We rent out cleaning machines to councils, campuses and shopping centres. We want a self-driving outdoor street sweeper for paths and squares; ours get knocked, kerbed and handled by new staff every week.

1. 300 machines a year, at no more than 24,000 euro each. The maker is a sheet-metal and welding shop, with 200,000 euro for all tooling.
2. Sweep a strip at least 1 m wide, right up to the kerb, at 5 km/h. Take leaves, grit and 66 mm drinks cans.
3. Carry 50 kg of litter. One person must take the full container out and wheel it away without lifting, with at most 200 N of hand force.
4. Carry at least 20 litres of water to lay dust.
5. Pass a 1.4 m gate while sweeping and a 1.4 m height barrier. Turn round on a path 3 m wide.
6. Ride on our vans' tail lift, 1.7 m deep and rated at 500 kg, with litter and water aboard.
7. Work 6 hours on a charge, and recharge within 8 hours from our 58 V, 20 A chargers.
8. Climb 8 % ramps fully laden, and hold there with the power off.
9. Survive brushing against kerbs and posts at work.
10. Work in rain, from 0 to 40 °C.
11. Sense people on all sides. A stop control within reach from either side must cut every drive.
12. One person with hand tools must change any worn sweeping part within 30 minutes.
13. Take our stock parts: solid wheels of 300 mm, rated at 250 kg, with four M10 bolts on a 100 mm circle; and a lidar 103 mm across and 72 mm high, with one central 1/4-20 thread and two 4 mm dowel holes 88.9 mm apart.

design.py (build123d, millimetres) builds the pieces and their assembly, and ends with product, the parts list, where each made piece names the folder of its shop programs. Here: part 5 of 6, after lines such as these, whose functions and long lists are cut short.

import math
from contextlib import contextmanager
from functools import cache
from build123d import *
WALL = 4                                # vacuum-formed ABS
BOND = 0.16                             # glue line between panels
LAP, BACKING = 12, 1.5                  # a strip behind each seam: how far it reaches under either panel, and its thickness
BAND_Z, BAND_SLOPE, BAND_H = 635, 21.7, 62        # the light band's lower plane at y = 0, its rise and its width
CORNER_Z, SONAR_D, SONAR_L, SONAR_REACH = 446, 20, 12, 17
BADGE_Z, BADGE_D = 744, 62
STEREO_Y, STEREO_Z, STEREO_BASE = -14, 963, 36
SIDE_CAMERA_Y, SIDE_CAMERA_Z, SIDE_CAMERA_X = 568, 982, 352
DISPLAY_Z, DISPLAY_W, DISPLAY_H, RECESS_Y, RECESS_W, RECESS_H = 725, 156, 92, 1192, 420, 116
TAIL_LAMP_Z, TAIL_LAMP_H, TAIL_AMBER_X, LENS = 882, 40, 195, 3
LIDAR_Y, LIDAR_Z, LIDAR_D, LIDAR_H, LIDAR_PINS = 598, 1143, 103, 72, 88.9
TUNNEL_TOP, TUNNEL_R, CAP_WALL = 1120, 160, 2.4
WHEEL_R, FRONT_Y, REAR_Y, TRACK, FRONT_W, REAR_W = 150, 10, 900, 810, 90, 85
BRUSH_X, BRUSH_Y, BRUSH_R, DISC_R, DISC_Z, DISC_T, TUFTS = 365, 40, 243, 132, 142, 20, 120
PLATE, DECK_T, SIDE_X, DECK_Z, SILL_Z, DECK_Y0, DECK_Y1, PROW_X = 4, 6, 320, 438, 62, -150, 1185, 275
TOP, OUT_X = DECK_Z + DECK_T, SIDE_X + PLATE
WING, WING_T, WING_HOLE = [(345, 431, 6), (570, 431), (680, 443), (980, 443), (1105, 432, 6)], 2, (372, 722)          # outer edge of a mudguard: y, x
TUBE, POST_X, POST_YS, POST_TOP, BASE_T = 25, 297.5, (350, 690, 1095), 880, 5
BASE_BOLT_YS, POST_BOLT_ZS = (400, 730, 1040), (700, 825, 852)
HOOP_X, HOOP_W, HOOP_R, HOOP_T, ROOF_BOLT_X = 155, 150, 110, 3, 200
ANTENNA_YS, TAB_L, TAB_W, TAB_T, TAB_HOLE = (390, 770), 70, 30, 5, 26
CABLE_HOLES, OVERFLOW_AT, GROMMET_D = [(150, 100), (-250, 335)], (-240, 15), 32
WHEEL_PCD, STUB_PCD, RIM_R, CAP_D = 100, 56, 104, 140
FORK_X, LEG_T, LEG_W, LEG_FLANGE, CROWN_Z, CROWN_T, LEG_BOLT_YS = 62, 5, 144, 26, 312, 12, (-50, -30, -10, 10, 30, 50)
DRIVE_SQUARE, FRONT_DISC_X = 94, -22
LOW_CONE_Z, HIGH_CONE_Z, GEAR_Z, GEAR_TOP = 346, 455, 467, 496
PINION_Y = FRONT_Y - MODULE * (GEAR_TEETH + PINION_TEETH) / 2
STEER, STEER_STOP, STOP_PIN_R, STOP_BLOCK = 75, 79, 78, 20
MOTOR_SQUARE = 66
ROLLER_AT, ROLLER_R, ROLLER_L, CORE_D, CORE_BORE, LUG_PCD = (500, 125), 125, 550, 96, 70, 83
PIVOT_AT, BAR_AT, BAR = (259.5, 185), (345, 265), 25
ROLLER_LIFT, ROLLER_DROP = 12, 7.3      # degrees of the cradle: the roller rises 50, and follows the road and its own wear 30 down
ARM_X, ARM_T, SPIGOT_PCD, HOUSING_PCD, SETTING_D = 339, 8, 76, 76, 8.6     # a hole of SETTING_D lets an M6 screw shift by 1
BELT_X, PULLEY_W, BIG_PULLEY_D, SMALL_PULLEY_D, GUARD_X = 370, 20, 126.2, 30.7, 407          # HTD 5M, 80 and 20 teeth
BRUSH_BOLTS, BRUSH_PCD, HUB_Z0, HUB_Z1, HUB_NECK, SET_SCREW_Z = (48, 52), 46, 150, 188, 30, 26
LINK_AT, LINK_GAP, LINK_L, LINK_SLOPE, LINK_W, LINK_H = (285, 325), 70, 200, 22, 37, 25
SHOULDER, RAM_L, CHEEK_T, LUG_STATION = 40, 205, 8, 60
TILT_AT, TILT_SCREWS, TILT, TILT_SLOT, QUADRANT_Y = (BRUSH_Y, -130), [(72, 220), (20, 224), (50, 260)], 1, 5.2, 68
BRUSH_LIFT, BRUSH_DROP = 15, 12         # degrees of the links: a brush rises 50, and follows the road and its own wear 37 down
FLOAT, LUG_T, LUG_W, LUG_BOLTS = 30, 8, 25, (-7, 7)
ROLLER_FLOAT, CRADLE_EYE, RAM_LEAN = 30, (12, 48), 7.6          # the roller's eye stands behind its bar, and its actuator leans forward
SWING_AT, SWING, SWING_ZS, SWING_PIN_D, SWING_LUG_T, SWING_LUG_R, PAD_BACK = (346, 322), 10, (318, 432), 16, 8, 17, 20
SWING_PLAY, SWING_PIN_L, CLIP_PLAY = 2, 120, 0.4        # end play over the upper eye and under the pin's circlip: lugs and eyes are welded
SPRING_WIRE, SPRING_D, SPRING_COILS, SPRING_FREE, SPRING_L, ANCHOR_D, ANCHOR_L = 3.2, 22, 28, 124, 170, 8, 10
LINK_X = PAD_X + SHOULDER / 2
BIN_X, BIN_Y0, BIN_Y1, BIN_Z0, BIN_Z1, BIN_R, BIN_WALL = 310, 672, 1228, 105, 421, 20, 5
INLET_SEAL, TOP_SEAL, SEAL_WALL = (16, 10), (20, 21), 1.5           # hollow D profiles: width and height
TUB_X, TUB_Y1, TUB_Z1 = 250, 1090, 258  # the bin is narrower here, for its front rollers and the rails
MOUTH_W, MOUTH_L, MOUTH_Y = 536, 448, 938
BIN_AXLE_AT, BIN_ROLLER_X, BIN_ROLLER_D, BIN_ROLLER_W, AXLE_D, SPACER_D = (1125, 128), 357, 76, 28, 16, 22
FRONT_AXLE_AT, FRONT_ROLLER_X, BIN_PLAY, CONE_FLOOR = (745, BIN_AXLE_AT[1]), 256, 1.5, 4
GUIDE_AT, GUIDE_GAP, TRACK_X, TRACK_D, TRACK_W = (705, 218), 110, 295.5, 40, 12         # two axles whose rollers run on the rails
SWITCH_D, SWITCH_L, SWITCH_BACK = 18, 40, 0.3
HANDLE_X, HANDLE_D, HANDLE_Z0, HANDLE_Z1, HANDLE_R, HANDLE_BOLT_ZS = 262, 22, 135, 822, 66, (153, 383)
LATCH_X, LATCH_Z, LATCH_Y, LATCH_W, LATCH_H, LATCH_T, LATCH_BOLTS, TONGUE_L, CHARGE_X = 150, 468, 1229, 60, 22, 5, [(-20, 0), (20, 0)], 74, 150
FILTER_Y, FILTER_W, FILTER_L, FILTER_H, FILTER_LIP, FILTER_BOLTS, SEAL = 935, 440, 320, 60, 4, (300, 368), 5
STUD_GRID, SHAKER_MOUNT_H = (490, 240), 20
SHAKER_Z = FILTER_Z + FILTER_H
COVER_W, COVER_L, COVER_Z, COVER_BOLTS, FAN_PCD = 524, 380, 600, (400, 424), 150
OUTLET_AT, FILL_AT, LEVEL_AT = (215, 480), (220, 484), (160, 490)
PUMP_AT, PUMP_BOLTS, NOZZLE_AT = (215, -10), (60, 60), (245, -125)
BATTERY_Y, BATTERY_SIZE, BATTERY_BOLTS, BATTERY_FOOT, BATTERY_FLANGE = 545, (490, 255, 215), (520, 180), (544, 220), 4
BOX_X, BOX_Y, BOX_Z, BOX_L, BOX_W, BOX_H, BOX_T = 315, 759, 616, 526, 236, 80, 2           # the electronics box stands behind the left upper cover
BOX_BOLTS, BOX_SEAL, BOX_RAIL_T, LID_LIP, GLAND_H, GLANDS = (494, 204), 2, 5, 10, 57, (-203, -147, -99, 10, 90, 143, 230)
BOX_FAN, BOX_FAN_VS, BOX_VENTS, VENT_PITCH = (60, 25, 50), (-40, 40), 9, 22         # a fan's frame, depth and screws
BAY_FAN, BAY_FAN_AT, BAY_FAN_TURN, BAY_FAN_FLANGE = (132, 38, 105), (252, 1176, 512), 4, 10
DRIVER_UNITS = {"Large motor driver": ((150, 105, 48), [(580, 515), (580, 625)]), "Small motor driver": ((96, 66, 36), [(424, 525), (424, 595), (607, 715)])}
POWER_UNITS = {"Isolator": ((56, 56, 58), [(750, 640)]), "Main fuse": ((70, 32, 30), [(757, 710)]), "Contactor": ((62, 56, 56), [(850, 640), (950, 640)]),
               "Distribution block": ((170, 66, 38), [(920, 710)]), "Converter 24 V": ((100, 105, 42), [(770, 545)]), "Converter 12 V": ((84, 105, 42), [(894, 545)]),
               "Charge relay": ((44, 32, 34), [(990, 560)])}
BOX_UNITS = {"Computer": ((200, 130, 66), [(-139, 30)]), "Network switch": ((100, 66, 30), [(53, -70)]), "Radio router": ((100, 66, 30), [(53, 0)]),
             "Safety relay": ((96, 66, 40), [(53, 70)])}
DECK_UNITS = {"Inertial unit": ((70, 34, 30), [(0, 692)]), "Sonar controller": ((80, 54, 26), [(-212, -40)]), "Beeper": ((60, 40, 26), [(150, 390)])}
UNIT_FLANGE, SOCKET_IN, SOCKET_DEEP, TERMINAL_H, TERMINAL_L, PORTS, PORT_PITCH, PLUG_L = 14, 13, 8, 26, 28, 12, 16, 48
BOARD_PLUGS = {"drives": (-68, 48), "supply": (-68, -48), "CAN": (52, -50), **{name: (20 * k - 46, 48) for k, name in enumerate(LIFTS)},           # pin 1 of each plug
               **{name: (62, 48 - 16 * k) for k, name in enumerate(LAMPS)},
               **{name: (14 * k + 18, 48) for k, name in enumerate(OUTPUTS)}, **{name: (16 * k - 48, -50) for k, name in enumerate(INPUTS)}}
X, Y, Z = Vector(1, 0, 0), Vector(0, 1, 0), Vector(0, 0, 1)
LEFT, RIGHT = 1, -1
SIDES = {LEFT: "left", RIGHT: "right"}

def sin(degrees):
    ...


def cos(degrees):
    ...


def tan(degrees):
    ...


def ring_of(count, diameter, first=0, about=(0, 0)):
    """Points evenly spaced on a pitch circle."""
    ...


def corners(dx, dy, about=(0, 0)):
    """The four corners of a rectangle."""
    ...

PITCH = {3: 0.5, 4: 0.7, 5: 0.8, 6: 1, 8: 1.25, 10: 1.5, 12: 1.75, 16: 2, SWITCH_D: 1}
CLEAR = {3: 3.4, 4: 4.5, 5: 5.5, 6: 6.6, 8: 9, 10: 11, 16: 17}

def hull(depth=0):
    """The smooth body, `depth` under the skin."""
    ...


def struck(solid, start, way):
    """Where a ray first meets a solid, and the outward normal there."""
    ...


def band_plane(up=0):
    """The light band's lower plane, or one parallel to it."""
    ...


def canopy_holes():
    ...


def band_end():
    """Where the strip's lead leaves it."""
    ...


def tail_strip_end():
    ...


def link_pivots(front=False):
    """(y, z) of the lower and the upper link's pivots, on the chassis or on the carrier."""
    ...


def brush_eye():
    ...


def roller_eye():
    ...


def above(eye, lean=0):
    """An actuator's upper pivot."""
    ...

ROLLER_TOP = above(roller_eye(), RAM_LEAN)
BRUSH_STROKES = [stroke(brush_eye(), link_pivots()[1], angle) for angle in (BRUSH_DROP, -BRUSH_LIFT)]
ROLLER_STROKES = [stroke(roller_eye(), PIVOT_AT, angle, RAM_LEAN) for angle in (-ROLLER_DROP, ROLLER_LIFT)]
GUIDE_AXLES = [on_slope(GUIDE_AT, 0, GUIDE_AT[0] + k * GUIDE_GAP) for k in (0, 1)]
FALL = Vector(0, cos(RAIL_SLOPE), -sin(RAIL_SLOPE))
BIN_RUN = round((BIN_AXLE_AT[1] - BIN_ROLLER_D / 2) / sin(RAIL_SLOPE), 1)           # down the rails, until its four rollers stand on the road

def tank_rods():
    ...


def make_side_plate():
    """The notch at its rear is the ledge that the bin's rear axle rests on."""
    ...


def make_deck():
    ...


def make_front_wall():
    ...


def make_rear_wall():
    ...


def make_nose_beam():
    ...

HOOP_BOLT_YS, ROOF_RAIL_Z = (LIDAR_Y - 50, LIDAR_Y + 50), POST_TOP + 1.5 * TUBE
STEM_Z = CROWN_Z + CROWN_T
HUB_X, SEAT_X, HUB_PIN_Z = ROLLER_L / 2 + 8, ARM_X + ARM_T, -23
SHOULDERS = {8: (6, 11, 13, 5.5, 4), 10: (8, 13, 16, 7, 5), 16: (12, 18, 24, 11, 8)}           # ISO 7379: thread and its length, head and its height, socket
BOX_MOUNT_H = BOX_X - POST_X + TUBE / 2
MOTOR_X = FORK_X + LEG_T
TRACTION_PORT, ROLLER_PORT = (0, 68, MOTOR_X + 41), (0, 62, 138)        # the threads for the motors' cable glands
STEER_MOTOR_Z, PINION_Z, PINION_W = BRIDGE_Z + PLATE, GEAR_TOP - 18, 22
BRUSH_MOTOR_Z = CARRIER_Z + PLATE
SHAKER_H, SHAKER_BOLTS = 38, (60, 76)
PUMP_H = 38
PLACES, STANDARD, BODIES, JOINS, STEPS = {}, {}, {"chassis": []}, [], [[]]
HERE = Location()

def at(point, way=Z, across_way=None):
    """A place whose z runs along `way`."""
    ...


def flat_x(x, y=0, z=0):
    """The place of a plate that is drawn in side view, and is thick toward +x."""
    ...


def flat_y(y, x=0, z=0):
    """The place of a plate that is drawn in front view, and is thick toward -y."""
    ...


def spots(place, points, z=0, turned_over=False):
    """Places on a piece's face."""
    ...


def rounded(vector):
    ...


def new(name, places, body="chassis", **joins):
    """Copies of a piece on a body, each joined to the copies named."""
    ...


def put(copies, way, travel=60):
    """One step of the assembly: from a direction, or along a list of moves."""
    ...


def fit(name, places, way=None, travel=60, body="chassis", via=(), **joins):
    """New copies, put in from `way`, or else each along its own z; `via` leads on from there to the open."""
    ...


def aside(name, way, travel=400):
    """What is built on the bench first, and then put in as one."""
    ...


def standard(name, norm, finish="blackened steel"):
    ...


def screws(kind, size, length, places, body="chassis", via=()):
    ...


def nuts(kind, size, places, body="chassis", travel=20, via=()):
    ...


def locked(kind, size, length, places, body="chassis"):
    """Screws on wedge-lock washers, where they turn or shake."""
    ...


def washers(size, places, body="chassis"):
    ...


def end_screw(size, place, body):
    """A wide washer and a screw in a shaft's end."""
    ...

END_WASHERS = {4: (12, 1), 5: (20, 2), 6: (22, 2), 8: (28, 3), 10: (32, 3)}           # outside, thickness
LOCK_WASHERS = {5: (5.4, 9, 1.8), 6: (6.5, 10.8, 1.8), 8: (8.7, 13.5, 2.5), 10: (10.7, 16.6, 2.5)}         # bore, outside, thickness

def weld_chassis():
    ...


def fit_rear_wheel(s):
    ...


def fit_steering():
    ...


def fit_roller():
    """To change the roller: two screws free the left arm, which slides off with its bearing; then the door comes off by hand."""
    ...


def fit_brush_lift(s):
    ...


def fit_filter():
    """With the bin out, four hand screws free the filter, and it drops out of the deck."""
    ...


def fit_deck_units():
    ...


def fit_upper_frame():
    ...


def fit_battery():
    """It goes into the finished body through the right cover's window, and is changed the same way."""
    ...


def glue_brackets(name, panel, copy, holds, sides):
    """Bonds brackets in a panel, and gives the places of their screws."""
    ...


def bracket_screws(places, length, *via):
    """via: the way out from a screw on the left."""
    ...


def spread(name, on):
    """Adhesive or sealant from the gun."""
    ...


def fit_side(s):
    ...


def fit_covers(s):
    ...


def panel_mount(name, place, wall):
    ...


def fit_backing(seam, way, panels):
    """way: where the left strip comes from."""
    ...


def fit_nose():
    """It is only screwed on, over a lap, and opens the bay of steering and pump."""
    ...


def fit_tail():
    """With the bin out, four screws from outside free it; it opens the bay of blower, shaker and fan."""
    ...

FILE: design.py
def fit_roof():
    half = TUBE / 2
    with aside("canopy", Z, 500):
        canopy = fit("Canopy", Rot(BAND_SLOPE, 0, 0), Z)
        visor = fit("Visor", Rot(BAND_SLOPE, 0, 0), band_plane().z_dir, 300, glue=fit_backing("Visor", -Z, canopy))
        strips = fit_backing("Canopy", -Z, canopy + visor)
        lenses = fit("Front lens", HERE, (0, -cos(BAND_SLOPE), -sin(BAND_SLOPE)), glue=strips)
        for (s, side), strip in zip(SIDES.items(), strips):
            lenses += fit(f"Amber lens {side}", HERE, Vector(s, -1, 0), glue=strip) + fit(f"Side lens {side}", HERE, X * s, glue=strip)
            pod = fit(f"Camera pod {side}", HERE, X * s, glue=canopy)
            fit("Side camera", at((s * (SIDE_CAMERA_X + 1), SIDE_CAMERA_Y, SIDE_CAMERA_Z + 2), X * s), glue=pod)
        for side, strip in zip(SIDES.values(), fit_backing("Flank", -Z, lenses[0])):
            JOINS.extend([strip, f"{name} lens {side}-1", "glue"] for name in ("Amber", "Side"))
        with aside("band lamp", -Z, 120):
            channel = fit("Band channel", HERE, -Z, glue=[f"{seam} backing {side}-1" for seam in ("Canopy", "Flank") for side in SIDES.values()])
            fit("Band strip", HERE, (0, -cos(BAND_SLOPE), -sin(BAND_SLOPE)), glue=channel)
        with aside("stereo pod", -Y, 150):
            pod = fit("Stereo pod", HERE, -Y, glue=visor)
            fit("Stereo camera", flat_y(STEREO_Y - 1, 0, STEREO_Z + 2), Y, 120, glue=pod)
        point, normal = struck(hull(), (0, -300, BADGE_Z), Y)
        fit("Badge", at(point + normal * BOND, normal), glue=visor)
        panel_mount("Stop button", at(*canopy_holes()[0][:2]), WALL + 0.25)
        places = glue_brackets("Shell bracket", "hull", visor, [((POST_X, POST_YS[0] - half, POST_BOLT_ZS[2]), (0, -1, 0), (1, 0, 0.3), False)], SIDES)
        places += glue_brackets("Roof bracket", "hull", canopy, [((ROOF_BOLT_X, POST_YS[1] - half, POST_TOP + half), (0, -1, 0), (0.3, 0, 1), False)], SIDES)
    bracket_screws(places[:2], 12, -Z * 200, X * 300)
    bracket_screws(places[2:], 12, Vector(90, -30, 0), -Z * 115, X * 300)
    lidar = Pos(0, LIDAR_Y, LIDAR_Z)
    with aside("lidar", Z, 250):
        seat = fit("Lidar seat", at((0, LIDAR_Y - 55, (TUNNEL_TOP + HOOP_T + LIDAR_Z) / 2), Y, X), Z)
        fit(standard("Lidar dowel", "ISO2338 4x28"), [Pos(0, LIDAR_Y + s * LIDAR_PINS / 2, TUNNEL_TOP) for s in SIDES], press=seat)
        fit("Lidar hoop", Pos(0, LIDAR_Y, 0), -Z)
        put([new(name, lidar)[0] for name in ("Lidar base", "Lidar window", "Lidar top")], Z)
        fit("Lock washer M6", at((0, LIDAR_Y, TUNNEL_TOP), -Z))
        fit("Lidar bolt", at((0, LIDAR_Y, TUNNEL_TOP - LOCK_WASHERS[6][2]), -Z))
    for s in SIDES:
        screws("Button screw", 5, 16, [at((s * (HOOP_X + HOOP_T), y, ROOF_RAIL_Z), X * s) for y in HOOP_BOLT_YS], via=[X * s * 126, -Z * 145, X * s * 300])
    for side in SIDES.values():
        spread(f"Slot seal {side}", "Lidar hoop-1")
    arch = fit("Lidar arch", HERE, Z, 280, glue=canopy)
    fit("Lidar cap", HERE, Z, 100, glue=arch)


def fit_brush(s):
    place, body = Pos(s * BRUSH_X, BRUSH_Y, 0), f"{SIDES[s]} brush"
    fit("Side brush", place, -Z, 40, body)
    washers(6, spots(place, ring_of(3, BRUSH_PCD, 60), DISC_Z, True), body)
    locked("Cap screw", 6, 20, spots(place, ring_of(3, BRUSH_PCD, 60), DISC_Z - 1.6, True), body)


def bin_rollers():
    """Its axle, spacer and roller; the roller's body; where the spacer and the roller begin, and the roller's width; the axle's place."""
    return [("Bin axle", "Roller spacer", "Bin roller", "bin roller", BIN_X, BIN_ROLLER_X, BIN_ROLLER_W, BIN_AXLE_AT),
            ("Road axle", "Road spacer", "Bin roller", "front bin roller", TUB_X, FRONT_ROLLER_X, BIN_ROLLER_W, FRONT_AXLE_AT),
            *[("Guide axle", "Guide spacer", "Track roller", f"{name} track roller", TUB_X, TRACK_X, TRACK_W, point) for name, point in zip(("front", "rear"), GUIDE_AXLES)]]


def latch_place(s):
    return at((s * LATCH_X, LATCH_Y, LATCH_Z), Y, -X)


def fit_bin():
    with aside("bin", [FALL * BIN_RUN, Y * 320]):
        fit("Bin", HERE, body="bin")
        for axle, spacer, roller, body, wall_x, x, width, point in bin_rollers():
            fit(axle, flat_x(0, *point), X, 720, "bin")
            for s, side in SIDES.items():
                fit(spacer, at((s * (wall_x + 0.15), *point), X * s), travel=80, body="bin")
                fit(roller, at((s * x, *point), X * s), body=f"{side} {body}")
                end = at((s * (x + width + 0.5), *point), X * s)
                if point in GUIDE_AXLES:
                    fit("Guide cone", end, body="bin")
                    screws("Cap screw", 6, 16, end * Pos(0, 0, CONE_FLOOR), "bin")
                else:
                    end_screw(6, end, "bin")
        handle = fit("Bin handle", Pos(0, BIN_Y1 + HANDLE_D / 2, 0), Y, body="bin")
        fit("Tube plug", [at((s * HANDLE_X, BIN_Y1 + HANDLE_D / 2, HANDLE_Z0), -Z) for s in SIDES], travel=20, body="bin", press=handle)
        bolts = [(s * HANDLE_X, z) for s in SIDES for z in HANDLE_BOLT_ZS]
        screws("Button screw", 6, 40, [at((x, BIN_Y1 + HANDLE_D, z), Y) for x, z in bolts], "bin")
        for x in (HANDLE_X, -HANDLE_X):
            via = [Vector(-x, MOUTH_Y - BIN_Y1, 0), Z * 400]
            fit("Handle strip", at((x, BIN_Y1 - BIN_WALL, sum(HANDLE_BOLT_ZS) / 2), -Y, Z), travel=20, body="bin", via=via)
            nuts("Lock nut", 6, [flat_y(BIN_Y1 - BIN_WALL - PLATE, x, z) for z in HANDLE_BOLT_ZS], "bin", via=via)
    for s, side in SIDES.items():
        put(new("Latch", latch_place(s)) + new("Latch tongue", latch_place(s), f"{side} latch"), Y)
        screws("Countersunk screw", 5, 10, spots(latch_place(s), LATCH_BOLTS, 2.9))


def lay_out():
    weld_chassis()
    for s in SIDES:
        fit_rear_wheel(s)
    fit_steering()
    fit_roller()
    for s in SIDES:
        fit_brush_lift(s)
    fit_filter()
    fit_deck_units()
    fit_upper_frame()
    fit_roof()
    fit_nose()
    for s in SIDES:
        fit_side(s)
    fit_battery()
    fit_tail()
    fit_bin()
    for s in SIDES:
        fit_brush(s)
        fit_covers(s)


# ================================================================ the parts list
STEEL, DARK, WHITE, BLACK, GREY = "mild steel S235", "#26272a paint", "white paint", "#0c0c0e paint", "#3a3a3c paint"
MADE = [                                # material, finish, pieces
    (STEEL, DARK, ["Deck", "Nose beam", "Front wall", "Rear wall", "Side plate", "Axle pad", "Link pad", "Mudguard", "Bin rail", "Shell tab", "Steering stop", "Axle beam", "Roller hood", "Actuator lug",
                   "Outer lug", "Latch lug", "Nose stay", "Keeper rail", "Swing lug", "Swing eye", "Spring tab", "Pivot boss", "Skirt stay", "Tail stay", "Fan plate", "Battery runner", "Battery hook",
                   "Base rail", "Post", "Cross tube", "Box rail", "Roof rail", "Antenna plate", "Lidar hoop", "Fork crown", "Axle leg", "Motor leg", "Steering bridge",
                   "Roller door", "Roller arm", "Cradle bar", "Belt guard", "Brush carrier left", "Brush carrier right", "Brush cheek", "Bin handle"]),
    (STEEL, "zinc steel", ["Skirt strip", "Flap strip", "Tank clamp", "Handle strip", "Shaker frame", "Shell bracket", "Roof bracket", "Bin axle", "Guide axle", "Bearing spacer", "Hub sleeve",
                           "Roller spacer", "Float lug", "Cradle lug", "Guide cone", "Road axle"]),
    ("steel C45", "blackened steel", ["Stub axle", "Rear hub", "Front hub", "Front axle", "Steering stem", "Steering head", "Steering gear", "Steering pinion", "Pivot spigot",
                                      "Drive shaft", "Brush hub"]),
    ("aluminium 6061-T6", "aluminium", ["Bearing housing", "Roller hub", "Brush link", "Lidar seat", "Guide spacer"]),
    ("aluminium 5052-H32", "aluminium", ["Power plate", "Driver plate", "Electronics tray", "Electronics lid"]),
    ("ABS", WHITE, ["Nose", "Tail", "Rear hood", "Number plate", *[f"{name} {side}" for name in ("Side shell", "Upper cover", "Lower cover") for side in SIDES.values()]]),
    ("ABS", GREY, ["Tail skirt", "Hub cap", *[f"{name} cladding {side}" for name in ("Quarter", "Upper", "Lower") for side in SIDES.values()]]),
    ("ABS", BLACK, ["Canopy", "Visor", "Lidar arch", "Lidar cap"]),
    ("ABS", "black plastic", ["Cover seat left", "Cover seat right", "Filter cover"]),
    ("ABS", "chrome", ["Hub star", "Badge"]),
    ("ABS", "#e0623a plastic", ["Hub ring"]),
    ("PC", "#fdfdff plastic", ["Front lens", "Side lens left", "Side lens right"]),
    ("PC", "#ffd800 plastic", ["Amber lens left", "Amber lens right", "Tail amber left", "Tail amber right"]),
    ("PC", "#c01818 plastic", ["Tail lens"]),
    ("resin", BLACK, ["Stereo pod", "Camera pod left", "Camera pod right"]),
    ("ASA", "black plastic", ["Exhaust duct"]),
    ("resin", WHITE, ["Corner pod left", "Corner pod right"]),
    ("HDPE", "#2c2c2e plastic", ["Bin"]),
    ("HDPE", "#e8e8e0 plastic", ["Water tank"]),
    ("rubber NR", "black rubber", ["Side skirt", "Cross flap", "Front flap"]),
    ("foam", "black rubber", ["Filter gasket", "Cover gasket", "Duct gasket", "Lid gasket"]),
    ("FR4", "green plastic", ["Control board"])]


def thread(size, points, z0, z1, male=False, pitch=None):
    return [{"male": male, "d": size, "pitch": pitch or PITCH[size], "from": [*rounded(p), z0], "to": [*rounded(p), z1]} for p in points]


def unit(sold_as, finish, material, grams=None, threads=None):
    return {"bought": sold_as, "finish": finish, "material": material, **({"grams": grams} if grams else {}), **({"threads": threads} if threads else {})}

def bought_pieces():
    metal, alloy, plastic, rubber, axis = ("steel", STEEL), ("#303134 paint", "aluminium 6061-T6"), ("black plastic", "PA6"), ("black rubber", "rubber"), [(0, 0)]
    silver = ("aluminium", "aluminium 6061-T6")
    front, rear, taper = "solid rubber wheel 300 x 90, 250 kg", "solid rubber wheel 300 x 85, 250 kg", "tapered roller bearing 30207"
    reducer, traction = "planetary wheel reducer 30:1, 200 N m", "brushless motor 48 V 800 W 3000 rpm with 24 V brake of 4 N m and encoder"
    steering, brush, roller = "brushless gear motor 48 V 200 W 60:1", "brushless gear motor 48 V 90 W 30:1, IP65", "brushless motor 48 V 800 W 1600 rpm, IP65"
    actuator, encoder = "linear actuator 24 V 25 W 750 N, stroke 40, self-locking, with long clevis and two adjustable end switches", "absolute hollow-shaft encoder 24 V with spring tether, CANopen"
    shaker, blower, lidar, latch = "vibration motor 24 V 30 W", "blower with brushless motor 48 V 300 W and its own driver", "16-line lidar, PoE 8 W", "stainless quarter-turn latch with flange, detent and ramped tongue, 500 N"
    fitting = thread(22, axis, 0, -14, True, 1)

    def gland_port(mouth):
        return [{"male": False, "d": 20, "pitch": 1.5, "from": rounded(mouth), "to": rounded(Vector(mouth) - Y * 9)}]

    return {
        "Cable gland": unit("cable gland M20 x 1.5 for 14", *plastic, None, thread(20, axis, 0, -8, True, 1.5)),
        "Front tyre": unit(front, *rubber, 3600), "Front rim": unit(front, "#1c1c1e paint", STEEL, 2900),
        "Rear tyre": unit(rear, *rubber, 3400), "Rear rim": unit(rear, "#2a2a2c paint", "aluminium 6061-T6", 1700),
        "Reducer case": unit(reducer, *alloy, 3900, thread(8, corners(DRIVE_SQUARE, DRIVE_SQUARE), FORK_X, FORK_X - 12)),
        "Reducer output": unit(reducer, *metal, 1900, thread(10, ring_of(4, WHEEL_PCD, 45), FRONT_DISC_X, FRONT_DISC_X + 14)), "Reducer sun": unit(reducer, *metal, 140),
        "Traction stator": unit(traction, *alloy, 2700, gland_port(TRACTION_PORT)), "Traction rotor": unit(traction, *metal, 1000), "Traction brake": unit(traction, *alloy, 900),
        "Traction encoder": unit(traction, *plastic, 60),
        "Steering bearing cone": unit(taper, *metal, 210), "Steering bearing cup": unit(taper, *metal, 120), "Steering seal": unit("lip seal 45 x 72 x 8", "black rubber", "rubber NBR", 30),
        "Stem locknut": unit("locknut KM7, self-locking", *metal, 53, thread(35, axis, 0, 8, pitch=1.5)), "Stem circlip": {**unit("circlip DIN 471 30", "blackened steel", "spring steel"), "flexible": True},
        "Steering motor": unit(steering, *alloy, 3300, thread(6, corners(MOTOR_SQUARE, MOTOR_SQUARE), 0, 12)),
        "Steering motor shaft": unit(steering, *metal, None, thread(5, axis, PINION_Z - STEER_MOTOR_Z + 0.5, PINION_Z - STEER_MOTOR_Z + 14.5)),
        "Steering encoder": unit(encoder, *silver, 130), "Steering encoder hub": unit(encoder, *metal, 35, [{"male": False, "d": 4, "pitch": PITCH[4], "from": [11, 0, 33.5], "to": [5, 0, 33.5]}]),
        "Limit switch": unit("inductive proximity switch M8 x 1 24 V, range 2.5", *metal, 20, thread(8, axis, 26, -7.5, True, 1)), "Speed pickup": unit("Hall speed sensor 24 V with flange", *plastic, 30),
        "Bin switch": unit("inductive safety switch M18 x 1 24 V for flush mounting, range 8, assured 6.5, IP67", *metal, 50, thread(SWITCH_D, axis, SWITCH_L - 6, 0, True)),
        "Ring nut M18": unit("ring nut M18 x 1", *metal, None, thread(SWITCH_D, axis, 0, 4)),
        "Swing pin": unit(f"clevis pin {SWING_PIN_D} x {SWING_PIN_L} with groove", *metal), "Swing circlip": {**unit("circlip DIN 471 16", "blackened steel", "spring steel"), "flexible": True},
        "Swing spring": unit(f"extension spring {SPRING_WIRE} x {SPRING_D}, free length {SPRING_FREE}, 5.7 N/mm, zinc plated", "zinc steel", "spring steel"),
        "Roller motor": unit(roller, *alloy, 4200, thread(6, ring_of(4, SPIGOT_PCD, 45), 0, 15) + gland_port(ROLLER_PORT)),
        "Roller rotor": unit(roller, *metal, 1700, thread(5, axis, SIDE_X - BELT_X - PULLEY_W + 0.5, SIDE_X - BELT_X - PULLEY_W + 14.5)),
        "Roller pulley": unit("pulley HTD 80-5M-15 with six holes in its web", *silver), "Motor pulley": unit("pulley HTD 20-5M-15", *metal), "Belt": unit("high-torque toothed belt 755-5M-15, 1.2 kW at 1600 rpm", *rubber, 45),
        "Roller brush": unit("roller brush 250 x 550", "black plastic", "PP", 3200), "Side brush": unit("side brush 265 / 485", "#1b1b1d plastic", "PP", 1100),
        "Brush motor": unit(brush, *alloy, 2400, thread(5, corners(*BRUSH_BOLTS), 0, -20, True)),
        "Brush motor shaft": unit(brush, *metal, None, thread(5, axis, HUB_Z0 - BRUSH_MOTOR_Z + 0.5, HUB_Z0 - BRUSH_MOTOR_Z + 14.5)),
        "Actuator": unit(actuator, *silver, 750), "Actuator rod": unit(actuator, *metal, 150),
        **{f"Shoulder screw {d}x{length}": unit(f"shoulder screw ISO 7379 {d} x {length}", "blackened steel", "alloy steel 42CrMo4", None,
                                                thread(SHOULDERS[d][0], axis, -length, -length - SHOULDERS[d][1], True)) for d, length in ((ANCHOR_D, ANCHOR_L), (10, SHOULDER), (10, SHOULDER + 10), (16, SHOULDER))},
        **{f"Knurled screw M{size}": unit(f"knurled screw DIN 653 M{size} x {length}", *metal, None, thread(size, axis, 0, -length, True)) for size, length in ((5, 10), (6, 16))},
        "Road spacer": unit("distance ring 17 x 22 x 5.5", *metal), "Arm shim": unit("shim rings DIN 988 36 x 45, 0 to 4 to suit", *metal),
        "Clevis pin": unit("clevis pin 8 x 24 with groove", *metal), "Spring washer": {**unit("curved spring washer 20.5 x 28 x 0.5", "steel", "spring steel"), "flexible": True},
        "Link bush": unit("flanged plain bearing 16 x 18 x 12", "dark grey plastic", "acetal (POM)"), "Arm bush": unit("flanged plain bearing 36 x 40 x 8", "dark grey plastic", "acetal (POM)"),
        "Key 8x7x22": unit("key DIN 6885 A 8 x 7 x 22", *metal), "Key 6x6x22": unit("key DIN 6885 A 6 x 6 x 22", *metal),
        **{f"End washer M{size}": unit(f"wide washer {CLEAR[size]} x {d} x {t}", *metal) for size, (d, t) in END_WASHERS.items()},
        **{f"Lock washer M{size}": unit(f"wedge-lock washer pair M{size}", *metal) for size in LOCK_WASHERS},
        "Rivet nut": unit("blind rivet nut M5, flush head", *metal, None, thread(5, axis, -3, -11)), "Cover spacer": unit(f"distance ring 6.6 x 11 x {SEAL}", *metal),
        "Tube plug": unit("ribbed plug for tube 22 x 2", "black plastic", "LDPE"),
        "Guard spacer": unit(f"hexagon spacer M6 x {GUARD_X - SEAT_X}", *metal, None, thread(6, axis, 0, -8, True) + thread(6, axis, GUARD_X - SEAT_X, GUARD_X - SEAT_X - 13)),
        **{name: unit(f"hexagon spacer M{size} x {length}", *metal, None, thread(size, axis, 0, -size - 2, True) + thread(size, axis, length, length - 2 * size - 1))
           for name, size, length in (("Filter post", 6, SHAKER_Z - SHAKER_MOUNT_H - TOP), ("Lid post", 5, BOX_H + BOX_SEAL - BOX_T))},
        "Rubber mount": unit("rubber mount 30 x 30 M5", *rubber, 45, thread(5, axis, 0, 8) + thread(5, axis, BOX_MOUNT_H, BOX_MOUNT_H - 8)),
        # 45 N/mm each: the shaker's 3.3 kg run above their resonance, and beat the pleats by about 1 mm
        "Shaker mount": unit("rubber mount 16 x 20 M6, 40 Shore", *rubber, 14, thread(6, axis, 0, -10, True) + thread(6, axis, SHAKER_MOUNT_H, SHAKER_MOUNT_H - 7)),
        "Deck grommet": unit("grommet 32 x 6", *rubber), "Box grommet": unit("grommet 25 x 2", *rubber), "Cover grommet": unit("grommet 16 x 4", *rubber),
        "Filter": unit("pleated panel filter 440 x 320 x 60 with flange", "#d9d2b0 plastic", "PP", 1400), "Bin roller": unit("polyurethane roller 76 x 28, plain bore 16", *plastic, 110),
        "Track roller": unit("steel roller 40 x 12 with plain bearing, bore 16", *metal),
        "Bay fan": unit("filter fan 24 V 8 W, 100 m3/h through its mat, IP54", *plastic, 380), "Box fan": unit("fan 12 V 2 W 60 x 25, 35 m3/h, with finger guard", *plastic, 60),
        "Fan gasket": unit("self-adhesive foam sealing strip 7 x 12, cut from the roll", "black rubber", "foam"),
        "Shaker motor": unit(shaker, *alloy, 900), "Shaker weights": unit(shaker, *metal, 250),
        "Blower": unit(blower, *alloy, 3000, thread(5, ring_of(4, FAN_PCD, 45), 0, 9)), "Blower wheel": unit(blower, *silver, 600),
        "Water pump": unit("diaphragm pump 24 V 20 W with pressure switch and push-in ports", *plastic, 650), "Nozzle": unit("flat spray nozzle M10 with anti-drip valve and push-in port", "brass", "brass C360", None, thread(10, axis, 0, -13, True)),
        "Tank outlet": unit("barbed tank outlet with strainer and push-in port", *plastic), "Tank inlet": unit("barbed tank inlet for hose 16", *plastic),
        "Fill coupling": unit("bulkhead hose coupling 22 mm with cap, check valve and 12 l/min flow regulator", *plastic, None, fitting),
        "Overflow": unit("barbed tank outlet, bore 18, for hose 22", *plastic), "Overflow bush": unit("tank bush 32 x 4", "black rubber", "rubber EPDM"),
        "Level switch": unit("push-in level switch 24 V for water", *plastic, 20),
        "Tank bush": unit("tank bush 22 x 4", "black rubber", "rubber EPDM"), "Vent cap": unit("vent cap 50 with float valve", "black rubber", "rubber EPDM"),
        "Battery": unit("LiFePO4 battery 48 V 100 Ah, 100 A and 200 A for 10 s, with fuse, thermistors and a protection board with shunt, CAN and charge relay output", "#23456e paint", STEEL, 38000),
        "Large motor driver": unit("brushless motor driver 48 V 50 A, CAN, with a 24 V brake output, IP65", *alloy, 800),
        "Small motor driver": unit("brushless motor driver 48 V 12 A, CAN, with a 24 V sensor supply, IP65", *alloy, 280),
        "Isolator": unit("battery isolator 150 A, IP65", "red plastic", "PA6", 180), "Main fuse": unit("fuses 100 A, 25 A and 15 A 58 V in a sealed holder, IP65", *plastic, 90),
        "Charge relay": unit("two-pole relay 58 V 30 A, 48 V coil, IP65", *plastic, 90),
        "Contactor": unit("contactor 48 V 100 A with precharge and mirror contact, 24 V coil, IP65", *plastic, 380), "Distribution block": unit("fused distribution terminal block, 8 ways, in a sealed box, IP65", *plastic, 320),
        "Converter 24 V": unit("DC converter 48 V to 24 V 15 A, with enable input and fused outputs, IP65", *silver, 560),
        "Converter 12 V": unit("DC converter 48 V to 12 V 15 A, with enable input and fused outputs, IP65", *silver, 480),
        "Computer": unit("finned computer 12 V 60 W, to 70 C", *alloy, 2400), "Network switch": unit("Ethernet switch 12 V 3 W with two PoE ports of 15 W", *alloy, 250),
        "Radio router": unit("4G router and satellite receiver, PoE 6 W", *alloy, 280), "Safety relay": unit("two-channel safety relay 24 V with three contacts of 8 A", "yellow plastic", "PA6", 220),
        "Inertial unit": unit("inertial unit 12 V 1 W", *silver, 110), "Sonar controller": unit("ultrasonic controller 12 V 3 W, 12 channels", *plastic, 120),
        "Beeper": unit("warning sounder 24 V 3 W, IP65", *plastic, 70),
        "Antenna": unit("combined satellite and 4G antenna with twin lead and stud M10", "white plastic", "ABS", 180, thread(10, axis, 0, -14, True)),
        "Lidar base": unit(lidar, *silver, 380, thread(6.35, axis, 0, 9, pitch=1.27)), "Lidar window": unit(lidar, "#0b0e08 plastic", "PC", 330), "Lidar top": unit(lidar, *silver, 120),
        "Lidar bolt": unit("hexagon bolt 1/4-20 x 1 1/4", "blackened steel", STEEL, None, thread(6.35, axis, 0, -31.75, True, 1.27)),
        "Stereo camera": unit("stereo camera module 5 V 2 W", *plastic, 30), "Side camera": unit("camera module 5 V 1 W", *plastic, 12),
        "Ultrasonic head": unit("ultrasonic sensor 12 V", "#3c3c3e plastic", "PA6", 12), "Display": unit("touch display 7 inch 12 V 5 W", "black plastic", "PC", 420),
        "Band strip": {**unit("self-adhesive addressable RGBW LED strip 24 V 20 W", "white plastic", "silicone", 90), "flexible": True},
        "Tail strip": {**unit("self-adhesive addressable RGBW LED strip 24 V 6 W", "white plastic", "silicone", 25), "flexible": True},
        **{name: {**unit(f"lamp channel {size} of soft white PVC, with end caps, cut from the roll", "white plastic", "PVC"), "flexible": True}
           for name, size in (("Band channel", "64 x 26"), ("Tail channel", "50 x 22"))},
        "Stop button": unit("emergency stop button 22 mm, two channels", "red plastic", "PA6", 60, fitting), "Key switch": unit("key switch 22 mm", *metal, 50, fitting),
        "Charge socket": unit("charge socket 22 mm 58 V 20 A with cap and pilot contact", *plastic, 40, fitting), "Ring nut M22": unit("ring nut M22 x 1", *metal, None, thread(22, axis, 0, 4, pitch=1)),
        "Latch": unit(latch, BLACK, "stainless 304"), "Latch tongue": unit(latch, BLACK, "stainless 304"),
        "Tape strip": unit("double-sided foam tape 19 x 1", "black rubber", "foam"),
        **{f"Slot seal {side}": unit("silicone sealant", "black rubber", "silicone") for side in SIDES.values()},
        **{f"{name} bond {side}": unit("polyurethane panel adhesive", *rubber) for name in ("Seat", "Cladding") for side in SIDES.values()},
        **{name: unit(f"self-adhesive hollow D seal {width} x {height} of EPDM sponge, 40 N/m when squeezed by a fifth, cut from the roll", "black rubber", "foam")
           for name, (width, height) in (("Bin gasket", TOP_SEAL), ("Inlet gasket", INLET_SEAL))},
        **{f"Side gasket {side}": unit("self-adhesive foam sealing tape 6 x 1.5", "black rubber", "foam") for side in SIDES.values()},
        **{f"{seam} backing {side}": {**unit(f"{grade} strip 25 x {BACKING}, cut from the roll", finish, material), "flexible": True}
           for grade, material, finish, seams in (("ABS", "ABS", "black plastic", ("Visor",)), ("ABS", "ABS", "#b8b8b8 plastic", ("Tail", "Nose")),
                                                  ("opal PC", "PC", "#b8b8b8 plastic", ("Canopy", "Flank"))) for seam in seams for side in SIDES.values()}}


def parts_list():
    pieces = {name: {"folder": name.lower().replace(" ", "_"), "material": material, "finish": finish} for material, finish, names in MADE for name in names}
    pieces["Steering stem"]["threads"] = thread(35, [(0, 0)], HIGH_CONE_Z - STEM_Z - 2, GEAR_Z - STEM_Z, True, 1.5)
    pieces["Side plate"]["threads"] = thread(SWITCH_D, [GUIDE_AT], PLATE, 0)
    pieces["Deck"]["threads"] = thread(6, tank_rods() + corners(*STUD_GRID, (0, FILTER_Y)), DECK_T, 0)
    return {**pieces, **STANDARD, **bought_pieces()}


def hinge(name, on, moves, point, axis, **words):
    return {"name": name, "type": "hinge", "on": on, "moves": moves, "at": rounded(point), "axis": rounded(axis), **words}


def lifts_at(end, *names):
    """Lifts right out (0) with their new brushes on the road, or drawn in (1) with the brushes hanging on their pins."""
    moves = {}
    for name in names:
        stroke_in = (ROLLER_STROKES if name == "roller" else BRUSH_STROKES)[end]
        eye, top, lean = (roller_eye(), ROLLER_TOP, RAM_LEAN) if name == "roller" else (brush_eye(), above(brush_eye()), LINK_SLOPE)
        slack = 0
        for _ in range(5):
            slack += RAM_L - stroke_in - math.dist(top, (eye[0] + slack * sin(lean), eye[1] - slack * cos(lean)))
        moves.update({f"{name} lift": stroke_in, f"{name} float.slide": 0 if end else round(slack + 0.1, 1)})
    return moves


def actuator_joints(name, x, eye, strokes, lug_body, lean, travel=FLOAT, ram_lean=0):
    """At work the actuator is right out, and the road lifts the brush as far as the clevis pin runs down the lug's slot."""
    return [{"name": f"{name} float", "type": "turn-slide", "on": lug_body, "moves": f"{name} rod", "at": rounded((x, *eye)), "axis": rounded((0, sin(lean), -cos(lean))), "about": [1, 0, 0],
             "range": {"slide": [0, travel], "turn": [-25, 25]}, "after": {f"{name} lift": strokes[0]}, "holds_by": "load"},
            {"name": f"{name} lift", "type": "slide", "on": f"{name} rod", "moves": f"{name} actuator", "at": rounded((x, *eye)), "axis": rounded((0, sin(ram_lean), -cos(ram_lean))),
             "range": strokes, "after": {f"{name} float.slide": 0}}]


def joints():
    front, unlatched, link_range = (0, FRONT_Y, WHEEL_R), {f"{side} latch": 90 for side in SIDES.values()}, [-BRUSH_DROP - 0.5, BRUSH_LIFT + 0.5]
    out = [hinge("steering", "chassis", "fork", front, Z, range=[-STEER, STEER]), hinge("steering pinion", "chassis", "steering pinion", (0, PINION_Y, PINION_Z), Z),
           hinge("front wheel", "fork", "front wheel", front, X), hinge("traction rotor", "fork", "traction rotor", (FORK_X, *front[1:]), X),
           hinge("cradle", "chassis", "cradle", (0, *PIVOT_AT), X, range=[-ROLLER_DROP - 0.2, ROLLER_LIFT + 0.2]), hinge("roller", "cradle", "roller", (0, *ROLLER_AT), X),
           hinge("roller rotor", "chassis", "roller rotor", (-SIDE_X, *PIVOT_AT), X), *actuator_joints("roller", 0, roller_eye(), ROLLER_STROKES, "cradle", RAM_LEAN, ROLLER_FLOAT, RAM_LEAN),
           hinge("blower", "chassis", "blower", (0, FILTER_Y, COVER_Z + 90), Z), hinge("shaker", "chassis", "shaker", (0, FILTER_Y, SHAKER_Z + 3 + SHAKER_H), X),
           {"name": "bin", "type": "slide", "on": "chassis", "moves": "bin", "at": [0, *GUIDE_AT], "axis": rounded(FALL), "range": [0, BIN_RUN], "comes_out": True, "after": unlatched,
            "holds_by": "hand"}]                # once unlatched, it is let down its rails by the handle
    for k, (s, side) in enumerate(SIDES.items(), 1):
        x = s * LINK_X
        out += [hinge(f"{side} rear wheel", "chassis", f"{side} rear wheel", (s * TRACK / 2, REAR_Y, WHEEL_R), X),
                hinge(f"{side} swing", "chassis", f"{side} swing", (s * SWING_AT[0], SWING_AT[1], sum(SWING_ZS) / 2), -Z * s, range=[0, SWING], holds_by="load"),
                *[hinge(f"{side} {name} link", f"{side} swing", f"{side} {name} link", (x, *p), -X, range=link_range) for name, p in zip(("lower", "upper"), link_pivots())],
                hinge(f"{side} cheek", f"{side} upper link", f"{side} cheek", (x, *link_pivots(True)[1]), X, range=link_range),
                hinge(f"{side} brush tilt", f"{side} cheek", f"{side} carrier", (s * SIDE_X, *TILT_AT), X, range=[0, TILT], after=lifts_at(1, side),
                      holds_by=[f"Brush cheek-{k}", f"Brush carrier {side}-1"]),
                hinge(f"{side} brush", f"{side} carrier", f"{side} brush", (s * BRUSH_X, BRUSH_Y, HUB_Z1), -Z * s),
                *actuator_joints(side, x, brush_eye(), BRUSH_STROKES, f"{side} upper link", LINK_SLOPE),
                *[hinge(f"{side} {body}", "bin", f"{side} {body}", (s * (x0 + width / 2), *point), X) for *_, body, _, x0, width, point in bin_rollers()],
                hinge(f"{side} latch", "chassis", f"{side} latch", latch_place(s).position, Y * -s, holds_by=[f"Latch-{k}", f"Latch tongue-{k}"])]
    return out


def loops():
    out = [{"between": ["chassis", "roller actuator"], "at": rounded((0, *ROLLER_TOP)), "axis": [1, 0, 0]}]
    for s, side in SIDES.items():
        out += [{"between": [f"{side} swing", f"{side} actuator"], "at": rounded((s * LINK_X, *above(brush_eye()))), "axis": [1, 0, 0]},
                {"between": [f"{side} lower link", f"{side} cheek"], "at": rounded((s * LINK_X, *link_pivots(True)[0])), "axis": [1, 0, 0]}]
    return out


def drive(joint, fixed, moving, rated, peak, speed, **words):
    return {"joint": joint, "by": [fixed, moving], "rated": rated, "peak": peak, "speed": speed, **words}


# ================================================================ cables and hoses
# The ties that hold the loom to the frame, and the plugs at its ends, are not drawn
BEND = 3.3                              # radius of a bend, in diameters
LOOM_X, LOOM_Z, RISER_X, CROSS_Y = BOX_X + GLAND_H, 463, 300, 714          # the loom runs under the box, up behind it, and across the deck behind the battery
RED, ORANGE, LEAD, DATA, HOSE = "#b82018 plastic", "#e06a10 plastic", "black rubber", "#808488 plastic", "#4a86c8 plastic"


def lead(d, finish, *points):
    """A cable through corners (x, y, z), or (x, y, z, body) where it is tied to what moves; each corner is rounded."""
    places, bodies = [Vector(tuple(p)[:3]) for p in points], [(*p, "chassis")[3] for p in points]
    runs = [b - a for a, b in zip(places, places[1:])]
    through = [(bodies[0], places[0], runs[0])]
    for body, corner, before, after in zip(bodies[1:], places[1:], runs, runs[1:]):
        reach = BEND * d * tan(before.get_angle(after) / 2)
        through += [(body, corner - before.normalized() * reach, before), (body, corner + after.normalized() * reach, after)]
    through.append((bodies[-1], places[-1], runs[-1]))
    kept = [this for this, last in zip(through, [None] + through) if last is None or (this[1] - last[1]).length > 0.5]
    return {"d": d, "finish": finish, "through": [[body, rounded(point), rounded(way.normalized())] for body, point, way in kept]}


def socket(name, end, aside=0, copy=1):
    """The floor of a boxed unit's socket."""
    length, _, height = {**DRIVER_UNITS, **POWER_UNITS, **BOX_UNITS, **DECK_UNITS}[name][0]
    return on_copy(name, end * (length / 2 - SOCKET_IN), aside, (TERMINAL_H if name == "Large motor driver" else height) - SOCKET_DEEP, copy)


def port(k):
    """The floor of one of the computer's sockets, counted from the front, and the end of the straight plug in it."""
    plug = on_copy("Computer", (k - (PORTS - 1) / 2) * PORT_PITCH, SOCKET_DEEP - BOX_UNITS["Computer"][0][1] / 2, GLAND_H - BOX_T)
    return plug, plug - Z * PLUG_L


def on_copy(name, x, y, z, copy=1):
    """A point of a bought part, given as the part is drawn."""
    return (PLACES[name][copy - 1] * Pos(x, y, z)).position


def board_plug(name):
    return on_copy("Control board", BOARD_PLUGS[name][0] + 2, BOARD_PLUGS[name][1], 4)


def behind(name, depth, copy=1, reach=14):
    """The back of a fitting in a panel, and a corner straight behind it."""
    return on_copy(name, 0, 0, -depth, copy), on_copy(name, 0, 0, -depth - reach, copy)


def sonar_lead(copy):
    return behind("Ultrasonic head", SONAR_L, copy, 30)


def actuator_lead(name, copy):
    return (*on_copy("Actuator", 0, 36, -14, copy), f"{name} actuator")


def steering_loop():
    """From the traction motor up the fork, and loosely round the steering head to the deck."""
    fork = [on_copy("Traction stator", *Vector(TRACTION_PORT) - Y * 9), (TRACTION_PORT[2], FRONT_Y, 352), (60, -72, 360), (-42, -76, 366)]
    return *[(*p, "fork") for p in fork], (-98, 12, 372), (-45, 108, 378), (*CABLE_HOLES[0], 382)


def roller_lead():
    return [on_copy("Roller motor", *Vector(ROLLER_PORT) + Y * reach) for reach in (-9, 123)]


def brush_loop(s):
    """An arch over the brush motor, which takes up its lift."""
    top = on_copy("Brush motor", 0, 0, 184, 1 if s == LEFT else 2)
    return (*top, f"{SIDES[s]} carrier"), (top.X, top.Y, 560, f"{SIDES[s]} carrier"), (s * 300, top.Y + 40, 560)


def lidar_lead():
    """Over the hoop, inside the arch, and down through the roof's slot."""
    radius = HOOP_R + HOOP_T + 3.5
    bends = [(HOOP_X - HOOP_R + radius / cos(15) * cos(a), LIDAR_Y, TUNNEL_TOP - HOOP_R + radius / cos(15) * sin(a)) for a in (75, 45, 15)]
    return on_copy("Lidar base", 40, 0, 0), (40, LIDAR_Y, bends[0][2]), *bends


def side_camera_lead(copy):
    hole, normal, _ = canopy_holes()[1 + copy]
    return on_copy("Side camera", 0, 1, -16, copy), hole + normal * 3, hole - normal * 30


def shaker_lead():
    start, grommet = on_copy("Shaker motor", 0, -30, SHAKER_H), on_copy("Cover grommet", 0, 0, 0)
    return start, (start.X, grommet.Y, start.Z), (grommet.X, grommet.Y, start.Z)


def into(end, x):
    """Straight into a socket on the power plate or the driver plate."""
    return (-x, end.Y, end.Z), end


def hop(start, end, x):
    """From one such socket to another, over the units."""
    return *into(start, x)[::-1], *into(end, x)


def from_box(plug, gland, shift=0):
    """From a socket in the electronics box, or from a port of the computer, down through a grommet to the loom."""
    y, floor = BOX_Y + GLANDS[gland] + shift, BOX_Z - BOX_W / 2
    return *(port(plug) if isinstance(plug, int) else (plug, (LOOM_X, plug.Y, plug.Z))), (LOOM_X, y, floor + 10), (LOOM_X, y, LOOM_Z)


def up_from_box(plug, gland, shift, z):
    *inside, (_, y, _) = from_box(plug, gland, shift)
    return *inside, (LOOM_X, y, LOOM_Z), (RISER_X, y, LOOM_Z), (RISER_X, y, z)


def crossing(lane):
    return (POST_X + 22, CROSS_Y + 3 * lane, LOOM_Z), (-LOOM_X - 15, CROSS_Y + 3 * lane, LOOM_Z)


def to_plate(lane, end):
    """Across the deck, under the power plate, and up to one of its sockets."""
    return *crossing(lane), (-LOOM_X - 15, end.Y, end.Z), end


def under_mudguard(s, shift):
    x, y = s * (WING_HOLE[0] + shift), WING_HOLE[1]
    return (x, y, LOOM_Z), (x, y, TOP - 18)


def forward(x, y, z):
    """Along the left mudguard, and up."""
    return (x, max(y + 90, 400), LOOM_Z), (x, y, LOOM_Z), (x, y, z)


def from_battery(x, v, z, end, reach):
    """Up from the battery's terminals, over the top of the power plate and down to a socket; the lead is long enough to be unplugged outside."""
    start = on_copy("Battery", x, v, BATTERY_SIZE[2] + 18)
    return start, (x, start.Y, z), (x, end.Y, z), (-378, end.Y, z), *into(end, reach)

def cables():
    block_in, block_out = (lambda aside, end=end: socket("Distribution block", end, aside) for end in (-1, 1))
    relay, controller, charge = (lambda end, aside, name=name: socket(name, end, aside) for name in ("Safety relay", "Sonar controller", "Charge relay"))
    spill, battery_can = on_copy("Overflow", 0, 0, 22), on_copy("Battery", -192, 10, BATTERY_SIZE[2] + 18)
    fans = on_copy("Box fan", -BOX_FAN[0] / 2, 0, 12), on_copy("Box fan", 0, BOX_FAN[0] / 2, 12, 2)
    bay_fan = on_copy("Bay fan", 0, BAY_FAN[0] / 2, 10)
    return [
        # 48 V, in 16 mm2: battery, isolator, fuse, two contactors, distribution block
        lead(8, RED, *from_battery(-225, -10, 778, socket("Isolator", -1), 398)),
        lead(8, RED, *hop(socket("Isolator", 1), socket("Main fuse", -1, -3), 398)),
        lead(8, RED, *hop(socket("Main fuse", 1, -8), socket("Contactor", -1), 398)),
        lead(8, RED, *hop(socket("Contactor", 1, 8), socket("Contactor", -1, 0, 2), 398)),
        lead(8, RED, *hop(socket("Contactor", 1, -8, 2), block_in(-22), 396)),
        lead(8, LEAD, *from_battery(-212, 10, 786, block_in(-10), 385)),
        lead(6, ORANGE, *hop(socket("Main fuse", 1, 8), socket("Converter 24 V", -1, -35), 385)),
        lead(5, LEAD, *hop(block_in(26), socket("Converter 24 V", -1), 385)),
        lead(6, ORANGE, *hop(socket("Converter 24 V", -1, 35), socket("Converter 12 V", -1, 35), 375)),
        # charging: socket, relay, fuse and minus bar; the relay's coil; the pilot contact; the battery's CAN
        lead(8, ORANGE, on_copy("Charge socket", 0, 0, -28), (-CHARGE_X, 1130, DISPLAY_Z), (-385, 1130, 620), *into(charge(1, 6), 385)),
        lead(5, RED, *hop(charge(-1, -7), socket("Main fuse", 1), 385)),
        lead(5, LEAD, *hop(charge(-1, 7), block_out(-28), 385)),
        lead(4, LEAD, *from_battery(-200, -10, 772, charge(1, -7), 385)),
        lead(3, LEAD, *up_from_box(relay(-1, 8), 3, 0, 790), (6 - CHARGE_X, 1140, 790), (6 - CHARGE_X, 1140, DISPLAY_Z), (6 - CHARGE_X, RECESS_Y - 28, DISPLAY_Z)),
        lead(4, DATA, *from_box(9, 2), crossing(1)[0], (battery_can.X, CROSS_Y + 3, LOOM_Z), (battery_can.X, CROSS_Y + 3, 720), (battery_can.X, battery_can.Y, 720), battery_can),
        # 48 V: to the drivers (2 x 6 mm2 to the large ones) and the blower
        lead(11, ORANGE, *hop(block_in(15), socket("Large motor driver", 1, -35), 400)),
        lead(11, ORANGE, *hop(block_in(3), socket("Large motor driver", 1, -30, 2), 400)),
        *[lead(6, ORANGE, *hop(block_out(8 * k - 20), socket("Small motor driver", 1, -15, 3 - k), 383)) for k in range(3)],
        lead(6, ORANGE, block_out(12), (-370, 992, 698), (-370, 992, 774), (-305, 992, 774), (-305, 935, 774), (-305, 935, 720), on_copy("Blower", 0, -48, 116)),
        # motors, each with its Hall, brake and encoder cores; the two large ones have 3 x 4 mm2, and run straight for 25 behind their plugs
        *[lead(4, LEAD, *[(*on_copy("Traction stator", x, y, MOTOR_X + z), "fork") for y, z in path])
          for x, path in ((0, [(60, 54), (60, 71), (46, 71)]), (8, [(64, 54), (64, 88), (22.6, 88)]))],
        lead(14, LEAD, *steering_loop(), (*CABLE_HOLES[0], 530), (-150, 100, 530), (-215, 100, 465), (-407, 100, 465), (-407, 330, 465), *into(socket("Large motor driver", -1, 20), 407)),
        lead(14, LEAD, *roller_lead(), (*CABLE_HOLES[1], 361), (*CABLE_HOLES[1], 600), (-404, 305, 600), *into(socket("Large motor driver", -1, 10, 2), 407)),
        lead(7, LEAD, on_copy("Steering motor", 0, 38, 126), (-292, PINION_Y, 635), (-292, 315, 635), (-382, 315, 635), *into(socket("Small motor driver", -1, 15), 382)),
        lead(7, LEAD, *brush_loop(LEFT), (300, 325, 560), (300, 325, 645), (-380, 325, 645), *into(socket("Small motor driver", -1, 0, 3), 380)),
        lead(7, LEAD, *brush_loop(RIGHT), (-300, 315, 560), (-380, 315, 560), *into(socket("Small motor driver", -1, 0, 2), 380)),
        lead(4, DATA, on_copy("Steering encoder", -20, 0, 28), (-20, 10, 555), (-200, 60, 555), (-290, 60, 545), (-290, 312, 545), (-372, 312, 545),
             *into(socket("Small motor driver", -1, -15), 372)),
        # fans
        lead(3, LEAD, bay_fan, bay_fan + Z * 14, (bay_fan.X, 1135, bay_fan.Z + 14), (-370, 1135, bay_fan.Z + 14), *into(socket("Converter 24 V", 1, -38), 370)),
        lead(3, LEAD, fans[0], (fans[0].X, fans[0].Y, LOOM_Z), *to_plate(8, socket("Converter 12 V", 1, 32))),
        lead(3, LEAD, fans[1], fans[1] - X * 14, (fans[1].X - 14, fans[1].Y, LOOM_Z), (340, 600, LOOM_Z), *to_plate(9, socket("Converter 12 V", 1, 42))),
        # key, stop circuit, 24 V and 12 V
        lead(4, LEAD, on_copy("Key switch", 0, 0, -36), (CHARGE_X, 1135, DISPLAY_Z), (CHARGE_X, 1135, 580), (-370, 1135, 580), *into(socket("Converter 12 V", 1, -35), 370)),
        lead(4, LEAD, *up_from_box(relay(1, 22), 4, 4, 800), (0, 870, 860), *behind("Stop button", 44)[::-1]),
        lead(4, LEAD, *from_box(relay(-1, 22), 3, 4), *under_mudguard(LEFT, 4), (LOOM_X + 4, *GUIDE_AT), on_copy("Bin switch", 0, 0, SWITCH_L)),
        lead(4, LEAD, *from_box(relay(1, 10), 4), crossing(0)[0], *under_mudguard(RIGHT, 4), (-LOOM_X - 4, *GUIDE_AT), on_copy("Bin switch", 0, 0, SWITCH_L, 2)),
        lead(5, LEAD, *from_box(relay(1, -2), 4, -4), *to_plate(1, socket("Contactor", 1, -18))),
        lead(4, LEAD, *hop(socket("Contactor", -1, 18), socket("Contactor", -1, 18, 2), 390)),
        lead(4, LEAD, relay(1, -12), *[(LOOM_X + 6, *tuple(p)[1:]) for p in (relay(1, -12), board_plug("stop"))], board_plug("stop")),
        lead(5, RED, relay(1, -22), *[(LOOM_X, *tuple(p)[1:]) for p in (relay(1, -22), board_plug("drives"))], board_plug("drives")),
        lead(5, RED, *from_box(relay(-1, -18), 3, -4), *to_plate(2, socket("Converter 24 V", 1, -5))),
        lead(6, RED, *from_box(board_plug("supply"), 6, -4), *to_plate(3, socket("Converter 24 V", 1, -20))),
        lead(5, RED, *from_box(0, 0, -4), *to_plate(4, socket("Converter 12 V", 1))),
        lead(4, RED, *from_box(socket("Network switch", 1, 18), 4), *to_plate(5, socket("Converter 12 V", 1, 20))),
        # CAN, from the board through the computer to each driver
        lead(4, DATA, *port(10), port(10)[1] + Vector(0, 20, -20), (LOOM_X, board_plug("CAN").Y, board_plug("CAN").Z), board_plug("CAN")),
        lead(4, DATA, *from_box(5, 1), *to_plate(6, socket("Large motor driver", 1, 0, 2))),
        lead(4, DATA, *hop(socket("Large motor driver", 1, 35, 2), socket("Large motor driver", 1), 378)),
        lead(4, DATA, *hop(socket("Large motor driver", 1, 35), socket("Small motor driver", 1, 20), 372)),
        lead(4, DATA, *hop(socket("Small motor driver", 1, 5), socket("Small motor driver", 1, 22, 2), 365)),
        lead(4, DATA, *hop(socket("Small motor driver", 1, 7, 2), socket("Small motor driver", 1, 20, 3), 365)),
        lead(4, DATA, *from_box(6, 1, 4), *to_plate(7, block_out(24))),
        # outputs and inputs of the control board
        lead(5, LEAD, *from_box(board_plug("left"), 5, -4), *forward(360, 315, 660), (LINK_X, actuator_lead("left", 2)[1], 660), actuator_lead("left", 2)),
        lead(5, LEAD, *from_box(board_plug("right"), 5), *forward(354, 312, 670), (-LINK_X, 312, 670), (-LINK_X, actuator_lead("right", 3)[1], 670), actuator_lead("right", 3)),
        lead(5, LEAD, *from_box(board_plug("roller"), 5, 4), *forward(348, 318, 580), (0, 318, 580), on_copy("Actuator", 0, 36, 47), actuator_lead("roller", 1)),
        lead(4, LEAD, *from_box(board_plug("pump"), 5, -2), (388, 400, LOOM_Z), (388, -20, LOOM_Z), (330, -100, TOP + PUMP_H), (PUMP_AT[0], -100, TOP + PUMP_H), on_copy("Water pump", 0, -65, PUMP_H)),
        lead(4, LEAD, *up_from_box(board_plug("shaker"), 5, 2, 660), (170, FILTER_Y - 90, 660), *shaker_lead()[::-1]),
        lead(3, LEAD, *from_box(board_plug("beeper"), 5), (340, 410, LOOM_Z), (260, 410, LOOM_Z), (215, 408, 500), (socket("Beeper", 1).X, 390, 500), socket("Beeper", 1)),
        lead(4, LEAD, *up_from_box(board_plug("band"), 6, 0, 780), (318, 900, 790), (318, band_end().Y, 790), (318, band_end().Y, band_end().Z), band_end()),
        lead(4, LEAD, *up_from_box(board_plug("tail"), 6, -4, 790), (240, 1060, 850), (240, 1114, 850), (240, 1114, TAIL_LAMP_Z), tail_strip_end()),
        *[lead(3, DATA, *from_box(board_plug(f"limit {side}"), 6, 2), *forward(390, 108, 590), (s * 75, 108, 590), on_copy("Limit switch", 0, 0, 81, k), on_copy("Limit switch", 0, 0, 30, k))
          for k, (s, side) in enumerate(SIDES.items(), 1)],
        lead(3, DATA, *from_box(board_plug("speed left"), 6, 4), *under_mudguard(LEFT, -4), (345, 920, 426), (345, 920, 200), on_copy("Speed pickup", 6, 0, 9)),
        lead(3, DATA, *from_box(board_plug("speed right"), 6, 4), crossing(3)[0], *under_mudguard(RIGHT, -4), (-345, 920, 426), (-345, 920, 200), on_copy("Speed pickup", -6, 0, 9, 2)),
        lead(3, DATA, *from_box(board_plug("water"), 6, -2), (340, 372, LOOM_Z), (240, 372, LOOM_Z), (190, 355, LEVEL_AT[1]), *behind("Level switch", -10, 1, -30)[::-1]),
        # network and sensors: the switch feeds lidar and router, the computer the rest
        lead(4, DATA, *up_from_box(socket("Network switch", -1, 18), 3, 0, 780), (160, LIDAR_Y, 860), *lidar_lead()[::-1]),
        lead(4, DATA, *port(11), (LOOM_X, socket("Network switch", -1).Y, socket("Network switch", -1, -15).Z), socket("Network switch", -1, -15)),
        lead(4, DATA, socket("Network switch", -1), *[(LOOM_X - 8, *tuple(p)[1:]) for p in (socket("Network switch", -1), socket("Radio router", -1))], socket("Radio router", -1)),
        *[lead(5, LEAD, *up_from_box(socket("Radio router", end, 15), 3 + (end > 0), 0, 770), (0, y, 860), on_copy("Antenna", 0, 0, -14, k)) for k, (end, y) in enumerate(zip((-1, 1), ANTENNA_YS), 1)],
        lead(4, DATA, *from_box(1, 0), *forward(366, 320, 730), (300, 320, 780), (0, 320, 961.5), on_copy("Stereo camera", 0, -3.5, -13)),
        lead(3, DATA, *up_from_box(2, 0, 2, 800), *side_camera_lead(1)[::-1]),
        lead(3, DATA, *up_from_box(3, 0, 5, 840), (-290, 570, 840), *side_camera_lead(2)[::-1]),
        lead(5, DATA, *up_from_box(4, 1, -4, 790), (0, 1130, 790), (0, 1130, DISPLAY_Z), on_copy("Display", 0, 0, -26)),
        lead(4, DATA, *from_box(7, 2, -4), crossing(2)[0], (120, 722, LOOM_Z), (22, 692, 495), socket("Inertial unit", 1)),
        lead(4, DATA, *from_box(8, 2, 4), *forward(394, 104, 605), (-185, 104, 605), (-185, -20, 605), controller(1, 20)),
        lead(3, DATA, on_copy("Ultrasonic head", 0, 0, -SONAR_L, 2), (-210, -80, 450), (-240, -80, 450), (-240, -80, 475), (-240, -60, 475), controller(-1, -20)),
        lead(3, DATA, *sonar_lead(5), (-340, -140, 475), (-340, -50, 475), (-240, -50, 475), controller(-1, -10)),
        lead(3, DATA, *sonar_lead(6), (-380, -100, 475), (-380, -40, 475), (-240, -40, 475), controller(-1, 0)),
        lead(3, DATA, *sonar_lead(8), (-415, 1000, 430), *under_mudguard(RIGHT, 0)[::-1], (-398, 680, 447), (-398, 120, 447), (-390, -30, 475), (-240, -30, 475), controller(-1, 10)),
        lead(3, DATA, *sonar_lead(10), (-370, 1140, 415), (-370, 1140, 447), (-402, 1000, 447), (-402, 120, 447), (-394, -20, 475), (-240, -20, 475), controller(-1, 20)),
        lead(3, DATA, on_copy("Ultrasonic head", 0, 0, -SONAR_L), (210, -155, 450), (-185, -155, 450), (-185, -155, 475), (-185, -60, 475), controller(1, -20)),
        lead(3, DATA, *sonar_lead(3), (340, -140, 530), (340, -55, 530), (-185, -55, 530), controller(1, -15)),
        lead(3, DATA, *sonar_lead(4), (380, -100, 530), (380, -50, 530), (-185, -50, 530), controller(1, -10)),
        lead(3, DATA, *sonar_lead(7), (415, 1000, 430), *under_mudguard(LEFT, 0)[::-1], (392, 400, LOOM_Z), (392, -40, LOOM_Z), (392, -40, 545), (-185, -40, 545), controller(1, 0)),
        lead(3, DATA, *sonar_lead(9), (370, 1140, 415), (385, 1130, 450), (415, 1000, 450), (415, 400, 450), (396, -30, LOOM_Z), (396, -30, 549), (-185, -30, 549), controller(1, 10)),
        # water: filler, overflow to the road, pump, nozzles
        lead(16, HOSE, *behind("Fill coupling", 40, 1, 34), (402, 1040, 466), (402, 390, FILL_AT[1]), (FILL_AT[0], 390, FILL_AT[1]), on_copy("Tank inlet", 0, 0, 22)),
        lead(22, HOSE, spill, (*OVERFLOW_AT, spill.Z), (*OVERFLOW_AT, DECK_Z - 40)),
        lead(10, HOSE, on_copy("Tank outlet", 0, 0, 22), on_copy("Water pump", 0, 70, PUMP_H)),
        lead(8, HOSE, on_copy("Water pump", 10, 40, PUMP_H + 44), (225, 30, 565), (225, -125, 565), (225, -125, 505), (245, -125, 485), on_copy("Nozzle", 0, 0, -22)),
        lead(8, HOSE, on_copy("Water pump", -10, 40, PUMP_H + 44), (205, 30, 570), (-170, 30, 570), (-245, -125, 570), on_copy("Nozzle", 0, 0, -22, 2))]


if __name__ == "__main__":
    lay_out()
    assembly = Compound(children=[
        *[place * make_deck() for place in PLACES["Deck"]],  # Deck
        *[place * make_nose_beam() for place in PLACES["Nose beam"]],  # Nose beam
        *[place * make_front_wall() for place in PLACES["Front wall"]],  # Front wall
        *[place * make_rear_wall() for place in PLACES["Rear wall"]],  # Rear wall
        *[place * make_side_plate() for place in PLACES["Side plate"]],  # Side plate
